**Background**

A rental firm hires out camera equipment and wants a motorized time-lapse camera dolly. It creeps across a floor and re-aims the camera between frames. Each hirer is new to it. Units are set down carelessly, packed by strangers and left running for hours.

**Goals**

- Carry a camera and lens of 3.6 kg, balanced fore and aft, with the centre of gravity up to 40 mm above the tripod socket. It must not tip, wherever the camera is aimed.
- Travel any length of floor at 20 mm/s or more, in steps of 0.05 mm or less.
- Follow a straight line or an arc set by hand before the shot, down to 0.6 m radius at the camera.
- Pan through at least 300°, and tilt 40° up and 45° down. Both at 15°/s or more, in steps of 0.05° or less.
- Hold position and aim between frames with the motors unpowered.
- Be set up and run without a phone or computer, and fire the shutter through a 2.5 mm jack.
- Run 6 hours on a charge with all motors moving a quarter of the time.
- Carry a second, small camera with a 1/4-20 socket.

**Constraints**

- 200 units a year.
- Dry, smooth, level indoor floors with taped cables 3 mm high. At least 35 mm clear under the chassis, to straddle cable covers.
- Fits a case of 550 × 330 × 400 mm inside, assembled but without cameras.
- At most 7.5 kg with a 1.6 kg camera.
- 12 V supply, 32 W at most for the motors.
- Main camera fixing: 1/4-20 (ISO 1222).
- The unit that aims the camera comes off without tools and fits the firm's tripod clamps. These are 50 mm long, take a 38 mm dovetail with 45° flanks and open by 8 mm to let it in from above.
- Any one wheel survives the full laden weight when the dolly is set down askew.
- Worn wheels can be changed in the firm's workshop.

---

**What the floor and the camera ask**

At the mass limit with the heaviest camera the dolly weighs 9.5 kg. Set down askew, one wheel takes all of it, so I size the wheels' supports for 95 N. In tilt, the camera's centre of gravity will sit about 79 mm above the tilt axis once there is a clamp and plate under it. At 50° down that makes 35.3 N × 0.079 m × sin 50° = 2.1 N·m. I design the tilt for 2.3 N·m, to include the cradle.

Three wheels would always touch the floor. But a single 124.5 mm front wheel under the chassis would lift the backbone's lower edge from 84.5 mm to above 125 mm, and it would cut the half-width of the stance at the pan axis from 119 to 99 mm. I take four bought scooter wheels with polyurethane tyres. The wheelbase is 342.9 mm, and the channel beams sit at axle height, 43 mm clear of the floor.

The pan axis stands 92 mm ahead of the rear axle. At 45° up the payload's centre moves 67 mm off the pan axis, and the head can sit 2 mm further back in its clamp. The weight still falls more than 20 mm inside the rear axle.

The spine and both beams are one aluminium channel, 38.1 mm square with 2.3 mm walls, extruded, sawn and drilled. Folded sheet loses because the outer screw holes end 1.5 mm from the inside of the side wall, where bending would distort them.

For arcs, two steered knuckles need two pivots and a link, each with play. I pivot the whole front beam instead, on one kingpin, and lock it with one hand knob. The front track is 154 mm so that the wheels can swing about 38° before a tyre meets the spine. That gives a camera radius of about 0.46 m on the wider side. A hand torque of 1 N·m on the 1/4-20 bolt gives about 790 N of clamping (T/0.2d). Full weight on one front wheel needs 95 × 77/15.5 = 472 N to keep the pivot flange seated.

**Getting the motor out from under**

A stepper straight on the axle moves 1.96 mm a step, and sixteen microsteps still leave 0.12 mm. With a 50.9:1 planetary gearbox a full step is 0.038 mm. The gearbox is 36 mm across and the beam 33.5 mm inside, so it can't lie in the beam, and hung below it would use up the ground clearance. I stand it upright on the spine and turn the corner with two brass mitre gears inside the rear beam.

Climbing a 3 mm cable with 65 N on the rear wheels takes about 21 N, or 1.3 N·m at the axle. The drive is rated at 3.8 N·m, the gearbox being the limit, so its current is set to only 0.6 A. Rated torque puts 3.8/0.01038 = 366 N on a mitre tooth, about 170 MPa at its root. The 5.7 N·m peak would bring the brass close to its yield, but the tyres slip first, at about 65 × 0.8 × 0.062 = 3.2 N·m. Only a jammed wheel gets there.

The rear shaft is 6.33 mm stainless in three flanged bearings. With 95 N on one wheel it sees 95 × 24.3/20.6 = 112 MPa in the end bearing, where the flat weakens it. I leave out a differential, so the rear tyres scrub in curves.

**Holding aim with the motors asleep**

Belts would need current to hold the camera. All motors powered draw up to 32 W, which can empty the 74 Wh battery in 2.3 hours. I use single-start worms of module 0.8 on 50-tooth wheels. Their lead angle is 4.2°, against a friction angle of about 6° or more for plastic in PTFE grease, so the pan locks. Greased steel on bronze may rub less, so the tilt's locking is to be tested. One motor step is 0.036°. At 1.1 A a standing torque of 0.33 N·m × 50 × 0.3 efficiency would give 5 N·m, and 3.6 N·m running.

The pan worm is nylon and its wheel acetal. At 2.3 N·m a mesh carries 115 N, about 55 MPa if a single tooth takes it (Lewis factor 0.41). That is close to acetal's strength, and a stall more than doubles it. The pan wheel is the head's weakest part, but nothing falls if its teeth shear. Before release the pan needs metal gears like the tilt's, or less than half the current. If tilt teeth sheared, the camera would swing down, perhaps on a hand. That axis has a stainless steel worm and a tin bronze wheel, which yields at about 150 MPa. A stall at 5 N·m puts about 120 MPa on one tooth.

The worms overhang their motors. A 2 mm cross pin leaves a 6 mm shaft 9.2 mm³ of section modulus and a 5 mm shaft only 3.9 mm³. I therefore order motors with 6 mm cross-drilled shafts and front bearings locked for 250 N, which covers the 249 N of thrust at a stall with 0.3 efficiency. A 6° friction angle gives 0.4 and 332 N, so I set both head motors a quarter lower, to 0.82 A, which leaves 3.6 × 0.75 = 2.7 N·m running. That only just gets back to 249 N, and greased steel on bronze may rub less than plastic. The stall torque of both axes is to be measured, the tilt's on its metal gears, and the current set to keep it under 250 N × 0.02 m = 5 N·m.

The pan shaft runs in two 10 mm bore bearings 70 mm apart, one in the head's base and one in a frame dowelled to that base. The acrylic lid locates nothing. The controller, display and joystick receiver live in the same box, so the head also works on a tripod, with the battery pulled off its hook-and-loop tape and taken along. Its dovetail plate sits in a clamp whose jaw opens 6.4 mm in eight turns. Two screw heads under the plate stop it sliding out. They stand 58 mm apart, so a 50 mm tripod clamp fits between them.

**Making, wiring and building 200 a year**

At this volume casting or moulding tools are hard to justify. Blocks, clamps, stud bracket, yoke and cradle are milled from 6061, so inside corners get cutter radii. Round pieces are turned, and the worm wheels hobbed. The case is two folded 5052 halves welded together, and the lid is laser-cut. Motors, wheels, bearings, mitre gears, battery and fasteners are bought.

The leads leave the head on the battery side. The tilt lead loops round the yoke outside and limits pan to one turn. The drive plug has five ways and the tilt plug four, so a hirer can't swap them.

The motor goes on the spine first, then the upright shaft, the head clamp and the stud bracket, whose screws the front pivot covers later. The rear beam slides up that shaft, and its bush finds its place before the screws are tightened. The rear axle goes in from below as one unit, then come the rear wheels, the front beam and the knob. The head is built separately and set into the open jaw. The battery, leads and camera plate follow.

A front wheel comes off with one screw. A rear wheel comes off with its adapter, whose knurl has to be pressed out of the hub in a vice.

**Verdicts**

- **Payload and tipping:** met by calculation. Sideways at full steering lock, a half-width of 108 mm less 10 mm of pan offset and 67 mm of reach leaves 31 mm. One bronze tilt tooth takes 115/(6.4 × 0.8 × 0.41) = 55 MPa, against about 150 at yield. Plastic teeth would also creep. Hours at full tilt with 3.6 kg are to be tested on the metal ones.
- **Travel:** met, 26 mm/s against 20 and 0.038 mm against 0.05. Play on reversing is to be tested.
- **Arc:** the geometry allows 0.46 m. How far scrubbing bends the path is to be tested. If it is too far, one rear wheel must run free on the shaft.
- **Pan and tilt:** met with a lens up to 130 mm long and 82 mm across: 360° against 300°, 45° up against 40° and 50° down against 45°, at 22°/s against 15 and in steps of 0.036° against 0.05°. Looking down to the rear with the camera plate right forward, its lower edge is 307 − 138 × sin 50° + 37 × cos 50° = 225 mm high, and the drive motor 220 mm. A longer lens can hit the motor. There are no limit switches, and a pan turn too many pulls on the tilt lead. New hirers can't be left to allow for either, so both axes need switches or stops before release. How long is the firm's longest lens? Clearing a longer one means a higher head, which the model doesn't have.
- **Second camera:** met for a camera up to 56 mm wide and 40 mm deep, still open up to 89 mm wide. With 60 mm of camera on top of the drive motor, the lens would stop at about 25° down when it looks to the rear, and the camera plate's back end at about 34° up when it looks to the front. So the 1/4-20 stud stands on a bracket at the spine's front end, where a 130 mm lens stays about 120 mm away from it. A thumb nut under the camera locks it and leaves 4.9 mm of thread for its socket. The stud is 52 mm ahead of the steering knob's axis. A camera 40 mm deep leaves 52 − 20 − 17.5 = 14.5 mm to the knob, which is then gripped from the sides. Aimed sideways, a camera over 2 × (52 − 17.5) = 69 mm wide meets the knob. The camera also has to turn past the knob as it is screwed on, and at 40 mm deep one over 2 × √(34.5² − 20²) = 56 mm wide can't. The knob then comes off first, which lets up to 2 × √(48.8² − 20²) = 89 mm past the pivot bolt. Until the knob is back on, the front beam is loose, so the dolly must stay on the floor without its main camera. That is too much to ask of a new hirer: the stud has to move to at least 17.5 + 48.8 = 66.3 mm ahead of the knob's axis, which isn't in the model yet. A wide lens that looks ahead and well down has the small camera in its picture.
- **Unpowered holding:** met for pan. The metal tilt gears' locking is to be tested. Travel relies on gearbox friction and is to be tested.
- **Controls and shutter:** the display, joystick receiver and 2.5 mm jack are fitted. The handheld joystick is still to be chosen, and the firmware to be tested.
- **Running time:** 74/(8 + 1.2) = 8 h by calculation, to be tested.
- **Clearance:** met, 43 mm against 35.
- **Case:** met, about 497 mm with the drive lead's bow, 297 mm wide and 351 mm high, in 550 × 330 × 400 mm.
- **Mass:** estimated at 6 to 6.8 kg, to be weighed.
- **Supply:** 12 V is met. At most 32 W for the motors is an estimate: their draw is to be measured with all three running, and if it is higher, only two may run at a time.
- **Camera thread and tripod clamp:** met, with 4.9 mm of 1/4-20 screw in the camera, a 38 mm plate with 45° flanks and a hand knob to free the head.
- **One-wheel landing:** axles hold, at 112 MPa behind and 95 × 12/50 = 23 MPa in front, against about 240 at yield. The open spine could wind up about 9° and spring back (7.3 N·m × 250 mm/GJ), to be tested.
- **Wheel change:** met.

The spine's softness in twist stays open. A heavy camera aimed sideways may lean by about a degree. A plate screwed across the channel's open side has to be worked out before release. Pulling the power plug is the only stop that doesn't rely on the firmware.

**Teeth that could drop a camera**

The tilt gears are all that keeps 3.6 kg off a hand. If they slip with the power off, the camera sinks, so the test of their locking holds up release. The head motors' current is set on the driver modules of every unit.

design.py (build123d, millimetres) builds the pieces and their assembly, and ends with product, the parts list, where each made piece names the folder of its shop programs. Its other words: bodies: what moves as one, the first standing still; joins: how the copies of a body hold; joints: a tree, each at 0 in the pose drawn; after: joints that move first; holds_by: the pair that keeps a setting, or hand, or load; stops: copies that meet at the end of a range; couples: gears, screws, belts and cables; followers: pushed along until they touch; rolls: how it runs on the floor; springs: their two ends; cables: drawn only; order: each copy with the way it comes from, and how far; show: about six seconds of the product at work; comes_out: pulls right out; along: threaded on before the wire is fixed; yearly: how many are made in a year; spec: the ratings, loads, sizes and flows of such a product; drives: what moves each axis; tools: tool points with their payload; unit: two parts of one bought reducer or screw. Part 1 of 4:

FILE: design.py
"""Time-lapse rover: a pattern-channel chassis on four scooter wheels, with a worm-driven pan-tilt head."""
from functools import cache
from math import acos, atan, cos, degrees, pi, radians, sin, tan

from build123d import *


# ---------------------------------------------------------------- sizes
# Threads: diameter, pitch
M2_5, M3, M4, M5, M6 = (2.5, 0.45), (3, 0.5), (4, 0.7), (5, 0.8), (6, 1)
UNC6 = (3.5, 25.4 / 32)  # 6-32
QUARTER = (6.35, 25.4 / 20)  # 1/4-20
M2_5_CLEAR, M3_CLEAR, M4_CLEAR, M5_CLEAR, UNC6_CLEAR, QUARTER_CLEAR = 2.8, 3.4, 4.5, 5.5, 3.6, 6.8
M3_SINK, M4_SINK = 6.72, 8.96
EDGE = 0.3  # lead-in chamfer
FLAT = 0.5  # depth of a shaft's flat
KNURL = 0.06  # a knurled seat is so much over the bore that is pressed on it
SPRING_WIRE, SPRING_D, SPRING_COILS, SPRING_FREE, SPRING_L, SPRING_BORE = 0.5, 4.8, 12, 22, 13, 5.05  # return springs of both clamps

# Pattern channel (Actobotics standard)
CHANNEL, WALL, PITCH, BORE = 38.1, 2.3, 19.05, 12.7
CHANNEL_R, CHANNEL_FILLET = 2, 0.5
INSIDE = CHANNEL - 2 * WALL
HUB_R = 19.56 / 2  # the 0.770 inch hub circle
HUB = HUB_R * cos(pi / 4)
QUAD = PITCH * cos(pi / 4)  # the 1.5 inch circle
SPINE_HOLES, REAR_HOLES, FRONT_HOLES = 19, 11, 5
AXLE_X = PITCH * (SPINE_HOLES - 1) / 2

# Wheels (bought scooter wheels)
WHEEL_D, WHEEL_W = 124.5, 24
REAR_Y, FRONT_Y = 135, 77
SEAT_D, SEAT_W = 21.94, 7  # press seats for 608 bearings
CORE_BORE, CORE_HUB_D = 19, 27
RIM_IN, RIM_OUT, RIM_W = 77, 82, 22
ANCHOR_D, ANCHOR_W, BAND_D, BAND_W = 96, 3, 101, 10
ANCHOR_SLOTS, ANCHOR_SLOT = 14, (11, 4.6)
SPOKES, SPOKE_W, SPOKE_GROOVE, SPOKE_H, SPOKE_WEB = 7, 10, 5.6, 20, 2.4
TYRE_WIDEST, DRAFT = 88, 1

# Heights of the chassis
AXLE_Z = WHEEL_D / 2
FRAME_GAP, SPACER_D, SPACER_T, PILOT_H = 3.2, 31, 4.5, 2
BEAM_TOP = AXLE_Z + CHANNEL / 2
BEAM_ROOF = BEAM_TOP - WALL
SPINE_FOOT = BEAM_TOP + FRAME_GAP
SPINE_Z = SPINE_FOOT + CHANNEL / 2
DECK = SPINE_FOOT + CHANNEL

# Blocks inside the channels
BLOCK_W, BLOCK_H, BLOCK_T, BLOCK_CORNER, BLOCK_TAP = INSIDE - 0.2, INSIDE - 0.5, 6.35, 1, 7.2
MOUNT_L, MOUNT_H, MOUNT_FLOOR, MOUNT_TROUGH = 36, 10, 7.2, 22
MOUNT_Z = BEAM_TOP + SPACER_T
MOUNT_SCREW_Z = SPINE_Z - QUAD - MOUNT_Z
END_BLOCK_Y = PITCH * (REAR_HOLES - 1) / 2 + QUAD
GEAR_BLOCK_Y = 2 * PITCH - QUAD
FRONT_BLOCK_Y = PITCH * (FRONT_HOLES - 1) / 2 + QUAD
KINGPIN_D, KINGPIN_H, PIVOT_BOLT_L = 12.64, 4.5, 57.15
PIVOT_SLEEVE_D, PIVOT_SLEEVE_L = 18, DECK - WALL - MOUNT_Z - MOUNT_FLOOR

# Ball bearings: bore, outside, width, flange diameter, flange width, how far the inner ring stands out each side
R188, R168 = (6.35, 12.7, 4.76, 13.9, 1.14, 0.4), (6.35, 9.53, 3.18, 10.7, 0.9, 0.4)
B608, B6900 = (8, 22, 7, 0, 0, 0), (10, 22, 6, 0, 0, 0)
BEARING_SPACER_BORE = B608[0] + 0.2
BUSH, BUSH_SEAT = (6.38, 9.55, 9.53, 12.7, 1.2), 9.52  # flanged bronze bush of the upright shaft, sizes in the same order
SPACER_PILOT_D, SPACER_BOSS_D, FLOAT_HOLE = BORE - 0.04, 12, 4.1  # bush and rear beam can shift 0.3 under their screws

# Drive line
SHAFT_D, REAR_SHAFT_L, UPRIGHT_L, END_FLAT_L = 6.35, 254, 36, 32
SHAFT_FLAT, DRIVE_FLAT = SHAFT_D / 2 - FLAT, SHAFT_D / 2 - 0.8  # from the axis; the deeper flat keys the mitre gears
SLIP, PRESS, K5 = 0.02, 0.01, 0.009  # play of a slip fit; interference of a bearing's seat and of its journal
BEARING_SEAT, BASE_SEAT, YOKE_SEAT = [size[1] - PRESS for size in (R188, B6900, R168)]
SLEEVE_D, SLEEVE_BORE, AXLE_COLLAR = 8.4, 6.5, (12.7, 6.5, 3.2)  # collar: outside, length, nose
MITRE_TEETH, MITRE_MODULE, MITRE_FACE, MITRE_HUB_D, MITRE_BACKLASH = 20, 1.25, 6, 12, 0.15  # 3.8 N m puts 366 N on a tooth, 170 MPa at its root
MITRE_TOE, MITRE_BACK = 8.5, BEAM_ROOF - BUSH[4] - AXLE_Z - 0.05  # the ends of its bore, from the apex
AXLE_COLLAR_SCREW = AXLE_COLLAR[2] + AXLE_COLLAR[1] / 2
GEAR_SPACER_L = GEAR_BLOCK_Y - BLOCK_T / 2 - R188[4] - R188[5] - MITRE_BACK
COUPLER_D, COUPLER_L, COUPLER_STEP, COUPLER_SCREW, COUPLER_Z = 16, 22, 12, 4.5, 96
COUPLER_BORE, COUPLER_PIN, COUPLER_PIN_Z = 8.02, (2.5, 14), 8  # slides on the gearbox's shaft of 8; pinned to the upright shaft
UPRIGHT_Z, UPRIGHT_TAP = AXLE_Z + MITRE_TOE + 0.1, 7
UPRIGHT_FLAT_L, UPRIGHT_PIN_Z = AXLE_Z + MITRE_BACK - UPRIGHT_Z, COUPLER_Z + COUPLER_PIN_Z - UPRIGHT_Z
ADAPTER_HUB_D, DISC_D, DISC_T, SPIGOT_D, SPIGOT_L, STEM_D, STEM_L = 16, 25.4, 1.5, 21.8, 6.8, 12, 16.5
ADAPTER_BACK = REAR_Y - WHEEL_W / 2 - (END_BLOCK_Y + BLOCK_T / 2 + R188[4] + R188[5])
ADAPTER_BORE_END, ADAPTER_SCREW_Z = 5, -5
CAP_RECESS_D, CAP_RECESS = 11, 3
STUB_PILOT_D, STUB_PILOT_L, STUB_COLLAR_D, STUB_COLLAR_L, STUB_NECK_D, STUB_TAP = 12.66, 6, 17, 5, 11, 11
STUB_SEAT = FRONT_Y - WHEEL_W / 2 - FRONT_BLOCK_Y - BLOCK_T / 2
STUB_END = STUB_SEAT + WHEEL_W - 0.3

# Steppers (NEMA 17: 42.3 square, M3 at 31, pilot 22) and the 36 mm planetary gearbox
NEMA, NEMA_HOLE, NEMA_PILOT, NEMA_PILOT_H, NEMA_SHAFT_D = 42.3, 31 / 2, 22, 2, 5
END_CAP, DRIVE_FRONT_CAP, DRIVE_MOTOR_L, HEAD_MOTOR_L = 8, 10, 48, 38
GEARBOX_D, GEARBOX_L, GEARBOX_FLANGE, GEARBOX_HOLE_R, GEARBOX_SHAFT, GEARBOX_RATIO = 36, 42.7, 5, 14, (8, 20), 50.9
MOTOR_MOUNT_D, MOTOR_MOUNT_T, MOTOR_MOUNT_EAR, MOTOR_MOUNT_BORE = 37, 6.35, 3.8, 13
MOTOR_MOUNT_RECESS = (NEMA_PILOT + 0.1, NEMA_PILOT_H + 0.2)
GEARBOX_Z = DECK + MOTOR_MOUNT_T
MOTOR_TOP = GEARBOX_Z + GEARBOX_L + DRIVE_MOTOR_L
HEAD_RECESS_D = 5.8  # counterbore for an M3 cap head

# Steering knob
KNOB_H, KNOB_HUB_D, KNOB_D, KNOB_GRIP, KNOB_LOBES, KNOB_SCALLOP_R, KNOB_WAIST = 31, 22, 35, 12, 6, 5.5, 28.5
KNOB_MOUTH_D, INSERT_D, INSERT_HOLE, INSERT_L, KNOB_WEB, KNOB_WASHER = 14, 9.5, 9.45, 12.7, 2.5, (19, 6.8, 1.2)

# Bracket of the second camera's stud; it ends behind the front of the tyres
BRACKET_HALF, BRACKET_T, BRACKET_NOSE, BRACKET_R, BRACKET_BORE = 18.5, 8, (62, 9), 5, KNOB_HUB_D + 3
STUD_REACH, STUD_NUT = 52, (18, QUARTER[0], 3)

# Head clamp (Arca-Swiss: 38 wide, flanks of 45 degrees)
CLAMP_X, CLAMP_L, CLAMP_H, CLAMP_FLOOR = 4 * PITCH, 49, 19, 14.4
CLAMP_NEAR, CLAMP_FAR, JAW_GAP, JAW_OUT, JAW_HEEL = 25, 16, 1, 26, (0.5, 1.5, 0.1)  # the jaw lands on the plate, then rocks onto its heel: from, to, play
ARCA_W, ARCA_LAND, ARCA_WAIST, ARCA_T, ARCA_L, ARCA_SCREW_X = 38, 0.8, 28, 10, 70, 21
ARCA_RECESS, ARCA_STOP_X = (10.5, 6.7), 32  # two screw heads under the plate keep it from sliding out
CLAMP_AXIS_Z, CLAMP_PIN_X, CLAMP_PIN_Z, CLAMP_PIN, CLAMP_PIN_IN, CLAMP_TAP, JAW_GUIDE_D = 10.6, 19, 9, (4, 24), 8, 8.5, 4.4
JAW_SPRING_X, JAW_POCKET, JAW_TURNS = 11, 5, 8
JAW_TRAVEL, CLAMP_POCKET = JAW_TURNS * M5[1], SPRING_L - JAW_GAP - JAW_POCKET
CLAMP_KNOB_D, CLAMP_KNOB_L, CLAMP_GRIP_L, CLAMP_NECK_D, CLAMP_NOSE_D, CLAMP_KNOB_THREAD, CLAMP_KNOB_BORE = 24, 42, 14, 14, 7.5, 12, 10.5
CLAMP_STUD_L, CLAMP_STUD_HEAD = 40, JAW_OUT + CLAMP_KNOB_THREAD + JAW_TRAVEL
CLAMP_STUD_IN = CLAMP_FAR + CLAMP_STUD_L - CLAMP_STUD_HEAD
LEVEL_D, LEVEL_L, LEVEL_Z, LEVEL_Y = 7, 20, 7, -8
LEVEL_POCKET = (LEVEL_L + 0.2, LEVEL_D + 0.2)

# Head box
PAN_X, PAN_Y, PAN_ANGLE = 79, -10, -45
BOX_L, BOX_W, BOX_R, BOX_WALL, CASE_PLAY = 121, 127, 4, 2, 0.3
BOX_Z = DECK + CLAMP_FLOOR + ARCA_T
BASE_LIP, BASE_T, BASE_EDGE, BASE_BOSS_H, BASE_RELIEF = 1.5, 4, 0.5, 10, (18, 7)
BASE_BOSS_X, BASE_BOSS_Y, BASE_BOSS_R = (-29, 57.5), (-19, 24), 3
LID_Z, LID_T, LID_INSET = 221, 10, 0.5
LID_TOP = LID_Z + LID_T
GASKET_T, GASKET_GAP = 1.5, 1  # free and squeezed
CASE_H = LID_Z - GASKET_GAP - BOX_Z - BASE_LIP
TIE_EYE = (-43, 216, 4)  # y, z, diameter
CASE_SEAMS = (48, 10)  # y on the socket end and the other: two folded halves are TIG welded and dressed flush here
POST_D, POST_INSET, POST_TAP = 6, 5.5, 9
POST_L = LID_Z - BOX_Z - BASE_T
POSTS = [(i * (BOX_L / 2 - POST_INSET), j * (BOX_W / 2 - POST_INSET)) for i in (-1, 1) for j in (-1, 1)]
LCD_Z, LCD_WINDOW, LCD_HOLES, LCD_BEZEL, LCD_SPACER = 199, (68, 18), (75, 31), 7, 8  # 1602 display module
LCD_SCREWS = [(i * LCD_HOLES[0] / 2, j * LCD_HOLES[1] / 2) for i in (-1, 1) for j in (-1, 1)]

# Controller board; places are measured from the pan axis
BOARD_X0, BOARD_X1, BOARD_HALF, BOARD_T, BOARD_R, STANDOFF_L = -58, -8, 53, 1.6, 2, 15
BOARD_Z = BOX_Z + BASE_T + STANDOFF_L
BOARD_HOLE_D = 3.2
BOARD_HOLES = [(x, j * (BOARD_HALF - 4)) for x in (BOARD_X0 + 4.5, BOARD_X1 - 4) for j in (-1, 1)]
MOUTH_X = BOARD_X0 - 0.2
TILT_PORT_Y, IO_PORT_Y, USB_Y, DRIVE_PORT_Y, POWER_Y, SHUTTER_Y = -37, -23, -9, 9, 25, 38
TILT_PORT, DRIVE_PORT = (12.6, 12.5, 7.4), (12.6, 15, 7.4)  # sockets: deep, wide, high; JST XA with four and five ways
USB, BARREL, MINI_JACK = (16.3, 12, 11), (14.2, 9, 11), (12, 6, 5)
XH4, PH3, PH4, PLUG_H = (12.4, 5.8, 7), (7.9, 4.5, 6), (9.9, 4.5, 6), 9  # upright JST sockets: long, wide, high
BARREL_Z, BOOT_Z, DRIVE_BOOT, SPLICE_L = 6.5, 3, 38, 24
TILT_BOOT = (7.5, 14)  # distance from the mouth, height
SHIELD_HOLES = [(MOUTH_X + 10.3, USB_Y + j * 6) for j in (-1, 1)]
JACK_SLOTS = [(MOUTH_X + 13.7, POWER_Y, 90), (MOUTH_X + 7.7, POWER_Y, 90), (MOUTH_X + 10.7, POWER_Y - 4.7, 0)]  # x, y, turn
DRIVERS = [(-20, y) for y in (-35, -17, 1)]
PAN_SOCKET, LCD_SOCKET, RADIO_SOCKET = (-18, 38.5), (-21.5, 47.5), (-38, 48)

# Worm gearing of both head axes
MODULE, TEETH, WORM_D, WHEEL_FACE, BACKLASH, PRESSURE = 0.8, 50, 11, 6.4, 0.04, 20
LEAD = pi * MODULE
HELIX = degrees(atan(MODULE / WORM_D))
WHEEL_R = MODULE * TEETH / 2 / cos(radians(HELIX))
CENTRES = WHEEL_R + WORM_D / 2
WORM_TIP, WORM_THREAD_END, WORM_HUB, WORM_BACK = 10, -7.5, -11.5, -19
WORM_PIN, WORM_PIN_Z = (2, 12), -14.5
WORM_TIP_BORE = 5
WORM_SHAFT, WORM_SEAT_END = (6, 24), 3  # the head motors' shaft, and where its seat in the worm ends
MOTOR_FACE, MOTOR_WEB, PILOT_BORE = 22, 5, NEMA_PILOT + 0.05  # the face lies so far from the mesh
PAN_HUB, PAN_WHEEL_SCREW_R = (12, 16, 30), 11.5  # bore, seat, outside
TILT_HUB = (SHAFT_D, 12, 16)
HUB_L, HUB_SCREW_Z = 8, WHEEL_FACE / 2 + 4
TILT_WHEEL_SCREW, TILT_WHEEL_TAP = 11, 9

# Pan axis
PAN_GEAR_Z, PAN_FOOT = 196, BOX_Z + BASE_T
FRAME_T, FRAME_BOSS_D, FRAME_BOSS_H, FRAME_LIP, FRAME_HALF, FRAME_END = 6, 28, 9.5, 2, 17, 57
FRAME_WALL_X, FRAME_LEG_X, FRAME_STEP, FRAME_HOLE_D, PILLAR_T, PILLAR_FILLET = 5, 22, 5, 16, 7, 6.2
FRAME_SCREWS, LID_BORE = [(32, -10), (32, 10)], FRAME_BOSS_D + 0.8
FOOT_SCREWS, FOOT_PINS = [[(FRAME_END - PILLAR_T / 2, y) for y in ys] for ys in ((-5, 10), (-13, 18))]
FOOT_PIN, FOOT_TAP, PAN_SHOULDER_D = (3, 10), 11.5, 13.5
SPRING_H, CLIP_GROOVE = 1, (23, 1.1)
PAN_BEARING_Z = LID_Z + FRAME_BOSS_H - FRAME_LIP - SPRING_H - B6900[2]
CLIP_Z = PAN_BEARING_Z - 0.2 - CLIP_GROOVE[1]
COLLAR_D, COLLAR_H, COLLAR_EDGE, YOKE_Z, PAN_SHAFT_TOP = 34, 8.4, 0.5, 240, 252.5

# Yoke: y runs to the back, z from its foot
YOKE_X, YOKE_W, YOKE_GAP, YOKE_FRONT, YOKE_BACK = -5, 38.1, 24, -12, 14
TILT_Y, TILT_Z, EAR_R, EAR_BLEND, SLANT = 11, 67, 7.5, 8, 30
YOKE_SLOT_Z, YOKE_SLOT_H, YOKE_SLOT_R, YOKE_SCREW_Z, OIL_D = 15.5, 5.5, 2.6, 7, 2
YOKE_OPEN_Y, YOKE_OPEN_Z, YOKE_SEAM, YOKE_CLIP_HOLES, YOKE_CLIP_TAP = 2, 38, 0.3, [(-6, 5), (0, 5)], 5
YOKE_FLOOR = YOKE_SLOT_Z - YOKE_SLOT_H / 2
POCKET_BELOW, WEB_ABOVE, CHEEK_ABOVE, POCKET_R, MOTOR_GRIP, MOTOR_NOTCH = 19, 7, 14, 4.5, 16.5, NEMA / 2 + 0.5

# Cradle, camera clamp and plate, measured from the tilt axis
END_PLAY = 0.15
CRADLE_IN = YOKE_W / 2 + R168[4] + R168[5] + END_PLAY / 2
CRADLE_OUT, CRADLE_HALF, CRADLE_UNDER, CRADLE_TOP, CRADLE_EAR, CRADLE_FOOT, FORK_EDGE = 28.5, 17, 8.5, 12.8, 9, 7, 0.7
CRADLE_SCREW_X, TILT_FLAT_L = (CRADLE_IN + CRADLE_OUT) / 2, 6
CRADLE_HOLES = [(i * 12, j * 12) for i in (-1, 1) for j in (-1, 1)]
SHOE_HALF, SHOE_FRONT, SHOE_BACK, SHOE_FLOOR, SHOE_RAIL, SHOE_GRIP = 33, -34, 49, 8, 13.5, 4.2
LOCK_OUT, LOCK_FOOT, LOCK_H, LOCK_FRONT, LOCK_Y, LOCK_Z = 36, 5, 17, 0, 15, 11
CATCH_Y, CATCH_Z, CATCH_D, CATCH_END, CATCH_TRAVEL = -20, 4.6, 5, -15, 3.6  # the safety catch slides across, under the plate
CATCH_PIN, CATCH_PIN_X, CATCH_PIN_IN, CATCH_SLOT = (3, 8), -18.5, 3.5, 3.2
BUTTON_D, BUTTON_T, BUTTON_RISE, BUTTON_STEM, BUTTON_X = 12, 3.5, 3.4, 3, -SHOE_HALF - CATCH_TRAVEL - 0.2
GIB_L, GIB_BACK, GIB_H, GIB_PLAY, GIB_PIN, GIB_PIN_X, GIB_HOLE = 14, 29, 5.8, 0.3, (2, 5), 26, (3, 2.2)
GIB_POCKET_BACK, GIB_POCKET_H, GIB_POCKET_R, GIB_POCKET_RUN = GIB_BACK + 0.5, 6, 10, 10
PLATE_W, PLATE_T, PLATE_LAND, PLATE_WAIST, PLATE_FRONT, PLATE_BACK, FLANK = 50, 15, 0.8, 44, -46, 66, 60
PLATE_RECESS, PLATE_SLOT, BALANCE = (34, 7), (24, 56), 12.7
NOTCH_W, NOTCH_H, NOTCH_R, NOTCH_RAMP = 3.2, 4.2, 1.6, 8
DOVETAIL_LEAD = (2, 3.5)  # lead-in at the ends of plate and gib, 30 degrees: across, along
PAD_W, PAD_L, PAD_T = 42, 52, 3
CAMERA_Y, LENS_Z, LENS_MOUNT = 43, 39.5, -38

# Battery
BATTERY, BATTERY_X, TAPE = (165, 111, 16), -67, (140, 25, 3.4)
BATTERY_Z = DECK + TAPE[2]
BATTERY_JACK_X = 45

UP = (Align.CENTER, Align.CENTER, Align.MIN)
DOWN = (Align.CENTER, Align.CENTER, Align.MAX)
CORNER = (Align.MIN, Align.MIN, Align.MIN)
CUT = Mode.SUBTRACT
SIDES = (-1, 1)


# ---------------------------------------------------------------- features that several pieces share
def square(half):
    return [(i * half, j * half) for i in SIDES for j in SIDES]


def cross(radius):
    return [(radius, 0), (0, radius), (-radius, 0), (0, -radius)]


def facing(origin, normal, x_dir=None):
    """A place whose z points along the normal."""
    return Plane(origin=origin, x_dir=x_dir, z_dir=normal).location


def outline(points, plane=Plane.XZ):
    with BuildSketch(plane) as sketch:
        with BuildLine():
            Polyline(*points, close=True)
        make_face()
    return sketch.sketch


def drill(d, depth):
    """A hole down from each current place."""
    Cylinder(d / 2, depth, align=DOWN, mode=CUT)


def tap(thread, depth):
    """A blind tapped hole; its drill goes two pitches deeper."""
    drill(thread[0], depth)
    drill(tap_drill(thread), depth + 2 * thread[1])


def tap_drill(thread):
    return round((thread[0] - thread[1]) * 20) / 20


def slab(x, y, z, mode=Mode.ADD):
    """A block between the given limits."""
    with Locations((min(x), min(y), min(z))):
        Box(abs(x[1] - x[0]), abs(y[1] - y[0]), abs(z[1] - z[0]), align=CORNER, mode=mode)


def ring_profile(bore, outside, z0, z1, edge=EDGE):
    """Half section of a ring with all four edges chamfered."""
    r, R = bore / 2, outside / 2
    return [(r + edge, z0), (R - edge, z0), (R, z0 + edge), (R, z1 - edge), (R - edge, z1), (r + edge, z1), (r, z1 - edge), (r, z0 + edge)]


def rod_profile(d, z0, z1, edge=EDGE):
    return [(0, z0), (d / 2 - edge, z0), (d / 2, z0 + edge), (d / 2, z1 - edge), (d / 2 - edge, z1), (0, z1)]


def lead_in(d):
    """A chamfer at the mouth of a bore, at each current place."""
    Cone(d / 2, d / 2 + EDGE, EDGE, align=DOWN, mode=CUT)


# ---------------------------------------------------------------- chassis
def channel_section():
    """Open side down. Extruded and drilled instead of punched and bent, as the holes lie too near the bends"""
    with BuildSketch(Plane.YZ) as section:
        Rectangle(CHANNEL, CHANNEL)
        fillet(section.vertices().group_by(Axis.Y)[-1], CHANNEL_R)
        with Locations((0, -WALL)):
            RectangleRounded(INSIDE, CHANNEL, CHANNEL_FILLET, mode=CUT)
    return section.sketch


def channel_length(count):
    return PITCH * (count + 1)


def channel_bores(count):
    return [(PITCH * (k - (count - 1) / 2), 0) for k in range(count)]


def channel_holes(count):
    around = square(HUB) + square(QUAD) + [(0, HUB_R), (0, -HUB_R)]
    return [(x + u, v) for x, _ in channel_bores(count) for u, v in around] + channel_bores(count + 1)


def channel(count):
    length, half = channel_length(count), INSIDE / 2 - CHANNEL_FILLET
    holes = [Wire.make_circle(d / 2, Plane(origin=(x, y, 0))) for d, places in ((BORE, channel_bores(count)), (UNC6_CLEAR, channel_holes(count))) for x, y in places]
    pattern = Face(Face.make_rect(length, 2 * half).outer_wire(), holes)
    with BuildPart() as part:
        extrude(channel_section(), amount=length / 2, both=True)
        Box(length, 2 * half, CHANNEL, mode=CUT)
        Box(length, CHANNEL, 2 * half, mode=CUT)
        wall = extrude(pattern, amount=WALL, dir=(0, 0, 1), mode=Mode.PRIVATE).solid()
        add([wall.moved(Rot(angle, 0, 0) * Pos(0, 0, INSIDE / 2)) for angle in (-90, 0, 90)], clean=False)
    return part.part


@cache
def make_spine():
    return channel(SPINE_HOLES)


@cache
def make_rear_beam():
    """The middle hole of the web takes the beam spacer's pilot; the screw holes round it are opened up"""
    with BuildPart() as part:
        add(channel(REAR_HOLES), clean=False)
        with Locations([(x, y, CHANNEL / 2) for x, y in square(HUB)]):
            drill(FLOAT_HOLE, 2 * WALL)
    return part.part


@cache
def make_front_beam():
    return channel(FRONT_HOLES)


@cache
def make_hub_mount():
    """Closes the open side of the spine over each beam."""
    with BuildPart() as part:
        Box(MOUNT_L, BLOCK_W, MOUNT_H, align=UP)
        chamfer(part.edges().filter_by(Axis.Z), BLOCK_CORNER)
        slab((-MOUNT_L, MOUNT_L), (-MOUNT_TROUGH / 2, MOUNT_TROUGH / 2), (MOUNT_FLOOR, CHANNEL), CUT)
        Hole(BORE / 2)
        with Locations(facing((0, 0, 0), (0, 0, -1))):
            lead_in(BORE)
        with Locations(square(HUB)):
            Hole(UNC6[0] / 2)
        with Locations([facing((i * QUAD, j * BLOCK_W / 2, MOUNT_SCREW_Z), (0, j, 0)) for i in SIDES for j in SIDES]):
            tap(UNC6, BLOCK_TAP)
    return part.part


@cache
def make_pillow_block():
    """Holds a flanged bearing or a stub axle across the channel."""
    with BuildPart() as part:
        Box(BLOCK_W, BLOCK_H, BLOCK_T)
        chamfer(part.edges().filter_by(Axis.Z), BLOCK_CORNER)
        Hole(BEARING_SEAT / 2)
        with Locations((0, 0, BLOCK_T / 2)):
            lead_in(BEARING_SEAT)
        with Locations([facing((i * BLOCK_W / 2, j * QUAD, 0), (i, 0, 0)) for i in SIDES for j in SIDES]):
            tap(UNC6, BLOCK_TAP)
    return part.part


@cache
def make_beam_spacer():
    """Holds the upright shaft's bush and centres the rear beam on it. It finds its place on that shaft before the beam screws are tightened"""
    bore, pilot, boss, top = BUSH_SEAT / 2, SPACER_PILOT_D / 2, SPACER_BOSS_D / 2, SPACER_T + PILOT_H
    with BuildPart() as part:
        revolve(outline([(bore + EDGE, -WALL), (pilot - EDGE, -WALL), (pilot, EDGE - WALL), (pilot, 0), (SPACER_D / 2, 0), (SPACER_D / 2, SPACER_T), (boss, SPACER_T),
                         (boss, top - EDGE), (boss - EDGE, top), (bore, top), (bore, EDGE - WALL)]), Axis.Z)
        with Locations(square(HUB)):
            Hole(FLOAT_HOLE / 2)
    return part.part


@cache
def make_pivot_plate():
    """The round threaded plate on the front beam; its kingpin turns in the hub mount"""
    pin, foot, top = KINGPIN_D / 2, -WALL, SPACER_T + KINGPIN_H
    with BuildPart() as part:
        revolve(outline([(0, foot), (pin - EDGE, foot), (pin, foot + EDGE), (pin, 0), (SPACER_D / 2, 0), (SPACER_D / 2, SPACER_T), (pin, SPACER_T),
                         (pin, top - EDGE), (pin - EDGE, top), (0, top)]), Axis.Z)
        Hole(QUARTER[0] / 2)
        with Locations(square(HUB)):
            Hole(UNC6[0] / 2)
    return part.part


@cache
def make_pivot_sleeve():
    """Takes the knob's force from the spine's web down to the hub mount"""
    bore, pilot, out = QUARTER_CLEAR / 2, KINGPIN_D / 2, PIVOT_SLEEVE_D / 2
    with BuildPart() as part:
        revolve(outline([(bore, -PILOT_H), (pilot - EDGE, -PILOT_H), (pilot, EDGE - PILOT_H), (pilot, 0), (out, 0), (out, PIVOT_SLEEVE_L - EDGE), (out - EDGE, PIVOT_SLEEVE_L),
                         (bore, PIVOT_SLEEVE_L)]), Axis.Z)
    return part.part


@cache
def make_steering_knob():
    """Its knurled insert is pressed in to a shoulder and bears on the washer, so the plastic carries only the hand's torque."""
    with BuildPart() as part:
        grip = KNOB_H - KNOB_GRIP
        revolve(outline([(0, 0), (KNOB_HUB_D / 2, 0), (KNOB_HUB_D / 2, grip), (KNOB_D / 2 - 1, grip), (KNOB_D / 2, grip + 1),
                         (KNOB_D / 2, KNOB_H - 1.5), (KNOB_D / 2 - 1.5, KNOB_H), (0, KNOB_H)]), Axis.Z)
        with PolarLocations(KNOB_WAIST / 2 + KNOB_SCALLOP_R, KNOB_LOBES):
            Hole(KNOB_SCALLOP_R)
        Hole(QUARTER_CLEAR / 2)
        with Locations(facing((0, 0, 0), (0, 0, -1))):
            drill(INSERT_HOLE, INSERT_L)
            lead_in(INSERT_HOLE)
        with Locations((0, 0, KNOB_H)):
            drill(KNOB_MOUTH_D, KNOB_H - INSERT_L - KNOB_WEB)
    return part.part


# ---------------------------------------------------------------- wheels and axles
def spoke_window():
    """The opening between two spokes, about the x axis."""
    with BuildSketch() as window:
        tip, half = SPOKE_W / 2 / sin(pi / SPOKES), pi / SPOKES
        Polygon((tip, 0), (tip + RIM_IN * cos(half), -RIM_IN * sin(half)), (tip + RIM_IN * cos(half), RIM_IN * sin(half)), align=None)
        Circle(RIM_IN / 2 - 0.5, mode=Mode.INTERSECT)
        fillet(window.vertices(), 2.5)
    return window.sketch


@cache
def make_wheel_core():
    """Seven twin spokes between a hub with two bearing seats and a rim; the slotted ring anchors the tyre."""
    lean, half = tan(radians(DRAFT)), WHEEL_W / 2
    with BuildPart() as part:
        revolve(outline([(0, 0), (0, half), (CORE_HUB_D / 2, half), (CORE_HUB_D / 2 + 0.1, SPOKE_H / 2), (RIM_IN / 2, SPOKE_H / 2), (RIM_IN / 2 + 0.1, RIM_W / 2),
                         (RIM_OUT / 2, RIM_W / 2), (RIM_OUT / 2 + lean * RIM_W / 2, ANCHOR_W / 2), (ANCHOR_D / 2, ANCHOR_W / 2), (ANCHOR_D / 2 + 0.1, BAND_W / 2),
                         (BAND_D / 2 - 0.1, BAND_W / 2), (BAND_D / 2, 0)]), Axis.Z)
        window = extrude(spoke_window(), amount=half, taper=-DRAFT, mode=Mode.PRIVATE)
        with PolarLocations(0, SPOKES, start_angle=180 / SPOKES):
            add(window, mode=CUT)
        with BuildSketch(Plane.XY.offset(SPOKE_H / 2)):
            with PolarLocations((CORE_HUB_D + RIM_IN) / 4, SPOKES):
                SlotOverall((RIM_IN - CORE_HUB_D) / 2 - 0.8, SPOKE_GROOVE)
        extrude(amount=-(SPOKE_H - SPOKE_WEB) / 2, taper=DRAFT, mode=CUT)
        with BuildSketch():
            with PolarLocations((RIM_OUT + ANCHOR_D) / 4, ANCHOR_SLOTS):
                SlotOverall(*ANCHOR_SLOT, rotation=90)
        extrude(amount=half, mode=CUT)
        with Locations((0, 0, half)):
            drill(SEAT_D, SEAT_W)
            lead_in(SEAT_D)
        Hole(CORE_BORE / 2)
        mirror(about=Plane.XY)
    return part.part


@cache
def make_tyre():
    """Clear polyurethane of 80 Shore A, cast round the core by the wheel's maker."""
    with BuildPart() as part:
        with BuildSketch(Plane.XZ):
            with Locations((TYRE_WIDEST / 2, 0)):
                Ellipse((WHEEL_D - TYRE_WIDEST) / 2, WHEEL_W / 2)
            split(bisect_by=Plane.YZ.offset(RIM_OUT / 2))
        revolve(axis=Axis.Z)
        add(make_wheel_core(), mode=CUT)
    return part.part


@cache
def make_wheel_adapter():
    """Set-screwed to the rear shaft; its knurled spigot bites in the wheel's 608 seat, and the cap clamps the hub"""
    hub, disc, spigot, stem, back = ADAPTER_HUB_D / 2, DISC_D / 2, (SEAT_D + KNURL) / 2, STEM_D / 2, -ADAPTER_BACK
    with BuildPart() as part:
        revolve(outline([(SHAFT_D / 2 + EDGE, back), (hub - EDGE, back), (hub, back + EDGE), (hub, -DISC_T), (disc, -DISC_T), (disc, 0), (spigot, 0),
                         (spigot, SPIGOT_L - EDGE), (spigot - EDGE, SPIGOT_L), (stem, SPIGOT_L), (stem, STEM_L - EDGE), (stem - EDGE, STEM_L),
                         (M5[0] / 2, STEM_L), (M5[0] / 2, ADAPTER_BORE_END), (SHAFT_D / 2, ADAPTER_BORE_END), (SHAFT_D / 2, back + EDGE)]), Axis.Z)
        with Locations(facing((hub, 0, ADAPTER_SCREW_Z), (1, 0, 0))):
            drill(M4[0], hub)
    return part.part


@cache
def make_wheel_cap():
    disc, spigot, floor = DISC_D / 2, SPIGOT_D / 2, DISC_T - CAP_RECESS
    with BuildPart() as part:
        revolve(outline([(M5_CLEAR / 2, -SPIGOT_L), (spigot - EDGE, -SPIGOT_L), (spigot, EDGE - SPIGOT_L), (spigot, 0), (disc, 0), (disc, DISC_T - EDGE), (disc - EDGE, DISC_T),
                         (CAP_RECESS_D / 2 + 0.8, DISC_T), (CAP_RECESS_D / 2, DISC_T - 0.8), (CAP_RECESS_D / 2, floor), (M5_CLEAR / 2, floor)]), Axis.Z)
    return part.part


@cache
def make_stub_axle():
    """Carries a front wheel on two 608 bearings"""
    pilot, collar, neck, journal = STUB_PILOT_D / 2, STUB_COLLAR_D / 2, STUB_NECK_D / 2, (B608[0] - SLIP) / 2
    with BuildPart() as part:
        revolve(outline([(0, -STUB_PILOT_L), (pilot - EDGE, -STUB_PILOT_L), (pilot, EDGE - STUB_PILOT_L), (pilot, 0), (collar, 0), (collar, STUB_COLLAR_L),
                         (neck, STUB_COLLAR_L), (neck, STUB_SEAT), (journal, STUB_SEAT), (journal, STUB_END - EDGE), (journal - EDGE, STUB_END), (0, STUB_END)]), Axis.Z)
        with Locations((0, 0, STUB_END), facing((0, 0, -STUB_PILOT_L), (0, 0, -1))):
            tap(M5, STUB_TAP)
    return part.part


@cache
def make_bearing_spacer():
    """Between the inner rings of a front wheel"""
    with BuildPart() as part:
        revolve(outline(ring_profile(BEARING_SPACER_BORE, STUB_NECK_D, 0, WHEEL_W - 2 * SEAT_W)), Axis.Z)
    return part.part


# ---------------------------------------------------------------- drive line
REAR_FLATS = [(0, END_FLAT_L), (REAR_SHAFT_L / 2 + MITRE_TOE, REAR_SHAFT_L)]


@cache
def make_rear_shaft():
    """Cold-drawn bar; the mitre gear's D-bore slides along the long flat up to its end."""
    with BuildPart() as part:
        revolve(outline(rod_profile(SHAFT_D - SLIP, 0, REAR_SHAFT_L)), Axis.Z)
        for span in REAR_FLATS:
            slab((DRIVE_FLAT, SHAFT_D), (-SHAFT_D, SHAFT_D), span, CUT)
    return part.part


@cache
def make_upright_shaft():
    """Cold-drawn bar, round in the bush; an end screw holds the mitre gear on its flat, and a cross pin takes the coupler's torque."""
    with BuildPart() as part:
        revolve(outline(rod_profile(SHAFT_D - SLIP, 0, UPRIGHT_L)), Axis.Z)
        slab((DRIVE_FLAT, SHAFT_D), (-SHAFT_D, SHAFT_D), (0, UPRIGHT_FLAT_L), CUT)
        with Locations(facing((0, 0, 0), (0, 0, -1))):
            tap(M2_5, UPRIGHT_TAP)
        with Locations(facing((0, 0, UPRIGHT_PIN_Z), (0, 1, 0))):
            Hole(COUPLER_PIN[0] / 2)
    return part.part


@cache
def make_gear_spacer():
    """Leads the thrust of the axle's mitre gear into the middle bearing"""
    with BuildPart() as part:
        revolve(outline(ring_profile(SLEEVE_BORE, SLEEVE_D, 0, GEAR_SPACER_L, EDGE / 2)), Axis.Z)
    return part.part


@cache
def make_axle_collar():
    """Its nose bears on an inner ring of the rear axle"""
    bore, nose, out, (_, length, reach) = SHAFT_D / 2, SLEEVE_D / 2, AXLE_COLLAR[0] / 2, AXLE_COLLAR
    with BuildPart() as part:
        revolve(outline([(bore, 0), (nose, 0), (nose, reach), (out - EDGE, reach), (out, reach + EDGE), (out, reach + length - EDGE), (out - EDGE, reach + length),
                         (bore + EDGE, reach + length), (bore, reach + length - EDGE)]), Axis.Z)
        with Locations(facing((out, 0, AXLE_COLLAR_SCREW), (1, 0, 0))):
            drill(M3[0], out)
    return part.part


@cache
def make_coupler():
    """Joins the gearbox's 8 mm shaft to the 1/4 inch D-shaft."""
    low, high, out = SHAFT_D / 2, COUPLER_BORE / 2, COUPLER_D / 2
    with BuildPart() as part:
        revolve(outline([(low + EDGE, 0), (out - 0.6, 0), (out, 0.6), (out, COUPLER_L - 0.6), (out - 0.6, COUPLER_L), (high + EDGE, COUPLER_L),
                         (high, COUPLER_L - EDGE), (high, COUPLER_STEP), (low, COUPLER_STEP), (low, EDGE)]), Axis.Z)
        with Locations([facing((out, 0, z), (1, 0, 0)) for z in (COUPLER_SCREW, COUPLER_L - COUPLER_SCREW)]):
            drill(M4[0], out)
        with Locations(facing((0, 0, COUPLER_PIN_Z), (0, 1, 0))):
            Hole(COUPLER_PIN[0] / 2)
    return part.part


@cache
def make_motor_mount():
    """Takes the gearbox's pilot of 22 and its four M3 screws on a circle of 28."""
    with BuildPart() as part:
        with BuildSketch() as plan:
            Circle(MOTOR_MOUNT_D / 2)
            with Locations(square(QUAD)):
                Circle(MOTOR_MOUNT_EAR)
            fillet([v for v in plan.vertices() if abs(v.Y) > 1 and abs(Vector(v).length - MOTOR_MOUNT_D / 2) < 0.01], 3.5)
        extrude(amount=MOTOR_MOUNT_T)
        Hole(MOTOR_MOUNT_BORE / 2)
        with Locations((0, 0, MOTOR_MOUNT_T)):
            drill(*MOTOR_MOUNT_RECESS)
            lead_in(MOTOR_MOUNT_RECESS[0])
        with Locations(square(QUAD)):
            Hole(UNC6[0] / 2)
        with Locations([facing((x, y, 0), (0, 0, -1)) for x, y in cross(GEARBOX_HOLE_R)]):
            CounterSinkHole(M3_CLEAR / 2, M3_SINK / 2, counter_sink_angle=90)
    return part.part


@cache
def make_stud_bracket():
    """Holds the second camera's 1/4-20 stud ahead of the steering knob, out of the lens's reach; the knob's hub turns in its large hole"""
    half, (tip, nose) = BRACKET_HALF, BRACKET_NOSE
    with BuildPart() as part:
        extrude(outline([(half, -half), (half, half), (-half, half), (-tip, nose), (-tip, -nose), (-half, -half)], Plane.XY), amount=BRACKET_T, dir=(0, 0, 1))
        fillet(part.edges().filter_by(Axis.Z), BRACKET_R)
        Hole(BRACKET_BORE / 2)
        with Locations(square(QUAD)):
            Hole(UNC6[0] / 2)
        with Locations((-STUD_REACH, 0)):
            Hole(QUARTER[0] / 2)
    return part.part


# ---------------------------------------------------------------- head clamp
def arca_flank(z):
    """Half width of the Arca-Swiss dovetail at a height over the deck."""
    return ARCA_W / 2 + ARCA_LAND - (z - CLAMP_FLOOR)


JAW_TIP, JAW_SHELF = CLAMP_H - 0.8, CLAMP_FLOOR - 0.4
CLAMP_SECTION = [(-CLAMP_NEAR, 0), (CLAMP_FAR, 0), (CLAMP_FAR, CLAMP_FLOOR), (-arca_flank(CLAMP_FLOOR), CLAMP_FLOOR), (-arca_flank(JAW_TIP), JAW_TIP),
                 (-arca_flank(JAW_TIP), CLAMP_H), (-CLAMP_NEAR + 1, CLAMP_H), (-CLAMP_NEAR, CLAMP_H - 1)]
JAW_SECTION = [(CLAMP_FAR + JAW_HEEL[2], JAW_HEEL[0]), (JAW_OUT, JAW_HEEL[0]), (JAW_OUT, CLAMP_H - 1), (JAW_OUT - 1, CLAMP_H), (arca_flank(JAW_TIP), CLAMP_H), (arca_flank(JAW_TIP), JAW_TIP),
               (arca_flank(JAW_SHELF), JAW_SHELF), (CLAMP_FAR + JAW_GAP, JAW_SHELF), (CLAMP_FAR + JAW_GAP, JAW_HEEL[1]), (CLAMP_FAR + JAW_HEEL[2], JAW_HEEL[1])]
ARCA_NECK = ARCA_LAND + (ARCA_W - ARCA_WAIST) / 2
ARCA_SIDE = [(ARCA_W / 2, 0), (ARCA_W / 2, ARCA_LAND), (ARCA_WAIST / 2, ARCA_NECK), (ARCA_W / 2, ARCA_NECK), (ARCA_W / 2, ARCA_T)]
ARCA_SECTION = ARCA_SIDE + [(-y, z) for y, z in reversed(ARCA_SIDE)]
LEVEL_PLACES = [facing((0, -CLAMP_NEAR, LEVEL_Z), (0, -1, 0), (1, 0, 0)), facing((CLAMP_L / 2, LEVEL_Y, LEVEL_Z), (1, 0, 0), (0, 1, 0))]


@cache
def make_clamp_body():
    with BuildPart() as part:
        extrude(outline(CLAMP_SECTION, Plane.YZ), amount=CLAMP_L / 2, both=True)
        with BuildSketch(*[Plane(place) for place in LEVEL_PLACES]):
            SlotOverall(*LEVEL_POCKET)
        extrude(amount=-LEVEL_D, mode=CUT)
        with Locations([facing((x, y, 0), (0, 0, -1)) for x, y in square(HUB)]):
            tap(UNC6, CLAMP_TAP)
        with Locations(facing((0, CLAMP_FAR, CLAMP_AXIS_Z), (0, 1, 0))):
            tap(M5, CLAMP_STUD_IN + 1.5)
        with Locations([facing((i * CLAMP_PIN_X, CLAMP_FAR, CLAMP_PIN_Z), (0, 1, 0)) for i in SIDES]):
            drill(CLAMP_PIN[0], CLAMP_PIN_IN + 0.5)
            lead_in(CLAMP_PIN[0])
        with Locations([facing((i * JAW_SPRING_X, CLAMP_FAR, CLAMP_PIN_Z), (0, 1, 0)) for i in SIDES]):
            drill(SPRING_BORE, CLAMP_POCKET)
    return part.part


@cache
def make_clamp_jaw():
    with BuildPart() as part:
        extrude(outline(JAW_SECTION, Plane.YZ), amount=CLAMP_L / 2, both=True)
        with Locations(facing((0, JAW_OUT, CLAMP_AXIS_Z), (0, 1, 0))):
            Hole(M5_CLEAR / 2)
        with Locations([facing((i * CLAMP_PIN_X, JAW_OUT, CLAMP_PIN_Z), (0, 1, 0)) for i in SIDES]):
            Hole(JAW_GUIDE_D / 2)
        with Locations([facing((i * JAW_SPRING_X, CLAMP_FAR + JAW_GAP, CLAMP_PIN_Z), (0, -1, 0)) for i in SIDES]):
            drill(SPRING_BORE, JAW_POCKET)
    return part.part


@cache
def make_clamp_knob():
    """Knurled nut with a narrow nose; its grip stands out beyond the far side of the head, and the stud's head in its bore keeps it on"""
    neck, grip, start = CLAMP_NECK_D / 2, CLAMP_KNOB_D / 2, CLAMP_KNOB_L - CLAMP_GRIP_L
    with BuildPart() as part:
        revolve(outline([(0, 0), (CLAMP_NOSE_D / 2, 0), (neck, 1.5), (neck, start), (grip - 1, start), (grip, start + 1), (grip, CLAMP_KNOB_L - 1), (grip - 1, CLAMP_KNOB_L),
                         (0, CLAMP_KNOB_L)]), Axis.Z)
        Hole(M5[0] / 2)
        with Locations((0, 0, CLAMP_KNOB_L)):
            drill(CLAMP_KNOB_BORE, CLAMP_KNOB_L - CLAMP_KNOB_THREAD)
    return part.part


@cache
def make_return_spring():
    """Two open the head clamp's jaw, and one sets the camera plate's catch"""
    return make_washer(SPRING_D, SPRING_D - 2 * SPRING_WIRE, SPRING_L)


@cache
def make_dovetail_plate():
    """Arca-Swiss plate under the head."""
    with BuildPart() as part:
        extrude(outline(ARCA_SECTION, Plane.YZ), amount=ARCA_L / 2, both=True)
        with Locations([facing((i * ARCA_SCREW_X, 0, 0), (0, 0, -1)) for i in SIDES]):
            CounterBoreHole(QUARTER_CLEAR / 2, ARCA_RECESS[0] / 2, ARCA_RECESS[1])
        with Locations([(i * ARCA_STOP_X, 0) for i in SIDES]):
            Hole(M3[0] / 2)
    return part.part


# ---------------------------------------------------------------- head box
@cache
def make_head_base():
    """The case stands in its rebate; the boss holds the lower pan bearing, the tripod threads and the pan frame's dowels"""
    with BuildPart() as part:
        with BuildSketch():
            RectangleRounded(BOX_L, BOX_W, BOX_R)
        extrude(amount=BASE_LIP)
        with BuildSketch():
            RectangleRounded(BOX_L - 2 * (BOX_WALL + CASE_PLAY), BOX_W - 2 * (BOX_WALL + CASE_PLAY), BOX_R - BOX_WALL)
        extrude(amount=BASE_T)
        chamfer(part.edges().group_by(Axis.Z)[-1], BASE_EDGE)
        with BuildSketch():
            with Locations((BASE_BOSS_X[0], BASE_BOSS_Y[0])):
                RectangleRounded(BASE_BOSS_X[1] - BASE_BOSS_X[0], BASE_BOSS_Y[1] - BASE_BOSS_Y[0], BASE_BOSS_R, align=CORNER[:2])
        extrude(amount=BASE_BOSS_H)
        with Locations((0, 0, BASE_BOSS_H)):
            drill(BASE_SEAT, BASE_BOSS_H - BASE_T)
            drill(*BASE_RELIEF)
            lead_in(BASE_SEAT)
        with Locations([(i * ARCA_SCREW_X, -PAN_Y) for i in SIDES]):
            Hole(QUARTER[0] / 2)
        with Locations(BOARD_HOLES):
            Hole(M3[0] / 2)
        with Locations([facing((x, y, 0), (0, 0, -1)) for x, y in POSTS]):
            CounterSinkHole(M3_CLEAR / 2, M3_SINK / 2, counter_sink_angle=90)
        with Locations([facing((x, y, 0), (0, 0, -1)) for x, y in FOOT_SCREWS]):
            CounterSinkHole(M4_CLEAR / 2, M4_SINK / 2, counter_sink_angle=90)
        with Locations([(x, y, BASE_BOSS_H) for x, y in FOOT_PINS]):
            drill(FOOT_PIN[0], FOOT_PIN[1] / 2)
            lead_in(FOOT_PIN[0])
    return part.part


BOARD_TOP = BOARD_Z + BOARD_T
CASE_Z = BOX_Z + BASE_LIP
PORT_WINDOWS = [*[(y, BOARD_TOP + high / 2, wide + 1, high + 1.5) for y, (_, wide, high) in ((TILT_PORT_Y, TILT_PORT), (DRIVE_PORT_Y, DRIVE_PORT))],
                (USB_Y, BOARD_Z - USB[2] / 2, USB[1] + 1, USB[2] + 1)]
PORT_HOLES = [(y, BOARD_TOP + MINI_JACK[2] / 2, 7) for y in (IO_PORT_Y, SHUTTER_Y)] + [(POWER_Y, BOARD_TOP + BARREL_Z, 10), TIE_EYE]
WINDOW_R = 1.6


def case_plan():
    with BuildSketch() as plan:
        RectangleRounded(BOX_L, BOX_W, BOX_R)
        RectangleRounded(BOX_L - 2 * BOX_WALL, BOX_W - 2 * BOX_WALL, BOX_R - BOX_WALL, mode=CUT)
    return plan.sketch


def case_far_side():
    left, right = CASE_SEAMS
    return outline([(-BOX_L, left), (0, left), (0, right), (BOX_L, right), (BOX_L, BOX_W), (-BOX_L, BOX_W)], Plane.XY)


@cache
def make_case_gasket():
    """Under the lid: it presses the case on the base, while the lid is screwed down on the posts."""
    with BuildPart() as part:
        extrude(case_plan(), amount=GASKET_T)
    return part.part


@cache
def make_head_case():
    """Folded from sheet; display on the near side, sockets toward the battery."""
    with BuildPart() as part:
        extrude(case_plan() - case_far_side(), amount=CASE_H)
        with BuildSketch(Plane.XZ.offset(BOX_W / 2)):
            with Locations((0, LCD_Z - CASE_Z)):
                RectangleRounded(*LCD_WINDOW, WINDOW_R)
                with Locations(LCD_SCREWS):
                    Circle(M2_5_CLEAR / 2)
        extrude(amount=-BOX_WALL, mode=CUT)
        with BuildSketch(Plane.YZ.offset(-BOX_L / 2)):
            for y, z, width, height in PORT_WINDOWS:
                with Locations((y, z - CASE_Z)):
                    RectangleRounded(width, height, WINDOW_R)
            for y, z, d in PORT_HOLES:
                with Locations((y, z - CASE_Z)):
                    Circle(d / 2)
        extrude(amount=BOX_WALL, mode=CUT)
    return part.part


@cache
def make_case_back():
    with BuildPart() as part:
        extrude(case_plan() & case_far_side(), amount=CASE_H)
    return part.part

@cache
def make_lid():
    """A cover only: it clears the pan frame's boss."""
    with BuildPart() as part:
        with BuildSketch():
            RectangleRounded(BOX_L - 2 * LID_INSET, BOX_W - 2 * LID_INSET, BOX_R - LID_INSET)
        extrude(amount=LID_T)
        Hole(LID_BORE / 2)
        with Locations(facing((0, 0, 0), (0, 0, -1))):
            lead_in(LID_BORE)
        with Locations(POSTS + FRAME_SCREWS):
            Hole(M3_CLEAR / 2)
    return part.part


@cache
def make_post():
    """Ties the lid to the base in each corner"""
    with BuildPart() as part:
        revolve(outline(rod_profile(POST_D, 0, POST_L)), Axis.Z)
        with Locations((0, 0, POST_L), facing((0, 0, 0), (0, 0, -1))):
            tap(M3, POST_TAP)
    return part.part


@cache
def make_board():
    with BuildPart() as part:
        with BuildSketch():
            with Locations(((BOARD_X0 + BOARD_X1) / 2, 0)):
                RectangleRounded(BOARD_X1 - BOARD_X0, 2 * BOARD_HALF, BOARD_R)
            with Locations(BOARD_HOLES):
                Circle(BOARD_HOLE_D / 2, mode=CUT)
            with Locations(SHIELD_HOLES):
                Circle(1.15, mode=CUT)
            for x, y, turn in JACK_SLOTS:
                with Locations((x, y)):
                    SlotOverall(3, 1, rotation=turn, mode=CUT)
        extrude(amount=BOARD_T)
    return part.part


# ---------------------------------------------------------------- worm gearing
WORM_ROOT, WORM_OUT = WORM_D / 2 - 1.25 * MODULE, WORM_D / 2 + MODULE
WORM_NECK, WORM_CHAMFER = WORM_ROOT - 0.1, 0.8


def worm_gap(r):
    """Width of the worm's groove at a radius."""
    return LEAD / 2 + BACKLASH + 2 * (r - WORM_D / 2) * tan(radians(PRESSURE))


@cache
def make_worm():
    """Single start, right-handed; a spring pin through its hub and the motor's shaft takes torque and thrust."""
    bore, tip_bore = WORM_SHAFT[0] / 2, WORM_TIP_BORE / 2
    with BuildPart() as part:
        revolve(outline([(bore + EDGE, WORM_BACK), (WORM_OUT - EDGE, WORM_BACK), (WORM_OUT, WORM_BACK + EDGE), (WORM_OUT, WORM_HUB), (WORM_NECK, WORM_HUB), (WORM_NECK, WORM_THREAD_END),
                         (WORM_OUT - WORM_CHAMFER, WORM_THREAD_END), (WORM_OUT, WORM_THREAD_END + WORM_CHAMFER),
                         (WORM_OUT, WORM_TIP - WORM_CHAMFER), (WORM_OUT - WORM_CHAMFER, WORM_TIP), (tip_bore, WORM_TIP),
                         (tip_bore, WORM_SEAT_END), (bore, WORM_SEAT_END), (bore, WORM_BACK + EDGE)]), Axis.Z)
        with Locations(facing((0, 0, WORM_PIN_Z), (0, 1, 0))):
            Hole(WORM_PIN[0] / 2)
        over = WORM_OUT + 0.3
        section = outline([(WORM_ROOT, -worm_gap(WORM_ROOT) / 2), (over, -worm_gap(over) / 2), (over, worm_gap(over) / 2), (WORM_ROOT, worm_gap(WORM_ROOT) / 2)])
        turn = Solid.sweep(section.face(), Wire([Edge.make_helix(LEAD, LEAD, WORM_D / 2)]), is_frenet=True)
        for k in range(-4, 5):
            add(turn.moved(Pos(0, 0, k * LEAD)), mode=CUT)
    return part.part


@cache
def make_tilt_worm():
    """The same worm in steel, for the bronze wheel that holds the camera up"""
    return make_worm()


def tooth_half_angle(r, pitch_r, module, backlash):
    """Half the angle that an involute tooth fills at radius r."""
    base = pitch_r * cos(radians(PRESSURE))
    involute = lambda radius: tan(a := acos(min(base / radius, 1))) - a
    return (pi * module / 2 - backlash) / 2 / pitch_r + involute(pitch_r) - involute(r)


def wheel_teeth(z):
    """The worm wheel's toothed outline at height z."""
    radii = (WHEEL_R - 1.25 * MODULE, WHEEL_R, WHEEL_R + MODULE)
    halves = [tooth_half_angle(r, WHEEL_R, 2 * WHEEL_R / TEETH, BACKLASH) for r in radii]
    twist = z * tan(radians(HELIX)) / WHEEL_R
    flank = lambda k, side: [(r * cos(a := twist + 2 * pi * k / TEETH + side * h), r * sin(a)) for r, h in zip(radii, halves)]
    with BuildSketch(Plane.XY.offset(z)) as sketch:
        with BuildLine():
            for k in range(TEETH):
                ThreePointArc(*flank(k, -1))
                Line(flank(k, -1)[2], flank(k, 1)[2])
                ThreePointArc(*flank(k, 1)[::-1])
                Line(flank(k, 1)[0], flank(k + 1, -1)[0])
        make_face()
    return sketch.sketch


@cache
def wheel_blank():
    with BuildPart() as part:
        loft([wheel_teeth(-WHEEL_FACE / 2), wheel_teeth(WHEEL_FACE / 2)], ruled=True)
    return part.part


def pan_wheel_screws(angle):
    return [(PAN_WHEEL_SCREW_R * cos(radians(angle + turn)), PAN_WHEEL_SCREW_R * sin(radians(angle + turn))) for turn in (0, 120, 240)]


PAN_WHEEL_HOLES, PAN_HUB_HOLES = pan_wheel_screws(PAN_ANGLE + 90), pan_wheel_screws(180)


@cache
def make_pan_wheel():
    """Three screws hold it on its hub"""
    with BuildPart() as part:
        add(wheel_blank())
        Hole(PAN_HUB[1] / 2)
        with Locations(PAN_WHEEL_HOLES):
            Hole(M3_CLEAR / 2)
    return part.part


TILT_WHEEL_FLAT = 180 + SLANT  # the flat's direction from the tooth that is in mesh
TILT_WHEEL_HOLES = [Rot(0, 0, TILT_WHEEL_FLAT) * facing((CRADLE_UNDER, side * TILT_WHEEL_SCREW, 0), (1, 0, 0)) for side in SIDES]


@cache
def make_tilt_wheel():
    """Its flat is screwed against the cradle and carries the torque; the hub only centres it."""
    with BuildPart() as part:
        add(wheel_blank())
        Hole(TILT_HUB[1] / 2)
        with Locations(Rot(0, 0, TILT_WHEEL_FLAT)):
            slab((CRADLE_UNDER, 2 * WHEEL_R), (-2 * WHEEL_R, 2 * WHEEL_R), (-WHEEL_FACE, WHEEL_FACE), CUT)
        with Locations(TILT_WHEEL_HOLES):
            tap(M3, TILT_WHEEL_TAP)
    return part.part


def wheel_hub(bore, seat, outside, fit):
    """A seat for the wheel, so much over its bore, and a collar with a set screw."""
    r, s, R, half = bore / 2, (seat + fit) / 2, outside / 2, WHEEL_FACE / 2
    with BuildPart() as part:
        revolve(outline([(r + EDGE, -half), (s - EDGE, -half), (s, EDGE - half), (s, half), (R, half), (R, half + HUB_L - EDGE), (R - EDGE, half + HUB_L),
                         (r + EDGE, half + HUB_L), (r, half + HUB_L - EDGE), (r, EDGE - half)]), Axis.Z)
        with Locations(facing((R, 0, HUB_SCREW_Z), (1, 0, 0))):
            drill(M4[0], R)
    return part.part


@cache
def make_pan_hub():
    with BuildPart() as part:
        add(wheel_hub(*PAN_HUB, -2 * SLIP))
        with Locations(PAN_HUB_HOLES):
            Hole(M3[0] / 2)
    return part.part


@cache
def make_tilt_hub():
    """Its plain seat is pressed into the bronze wheel."""
    return wheel_hub(*TILT_HUB, PRESS)


# ---------------------------------------------------------------- pan axis
FRAME_MOTOR_Z = PAN_GEAR_Z - LID_Z
FRAME_LEG, FRAME_FOOT = FRAME_MOTOR_Z - NEMA / 2, BOX_Z + BASE_BOSS_H - LID_Z
FRAME_MOTOR_HOLES = [(CENTRES + i * NEMA_HOLE, FRAME_MOTOR_Z + j * NEMA_HOLE) for i, j in ((1, 1), (1, -1), (-1, 1))]
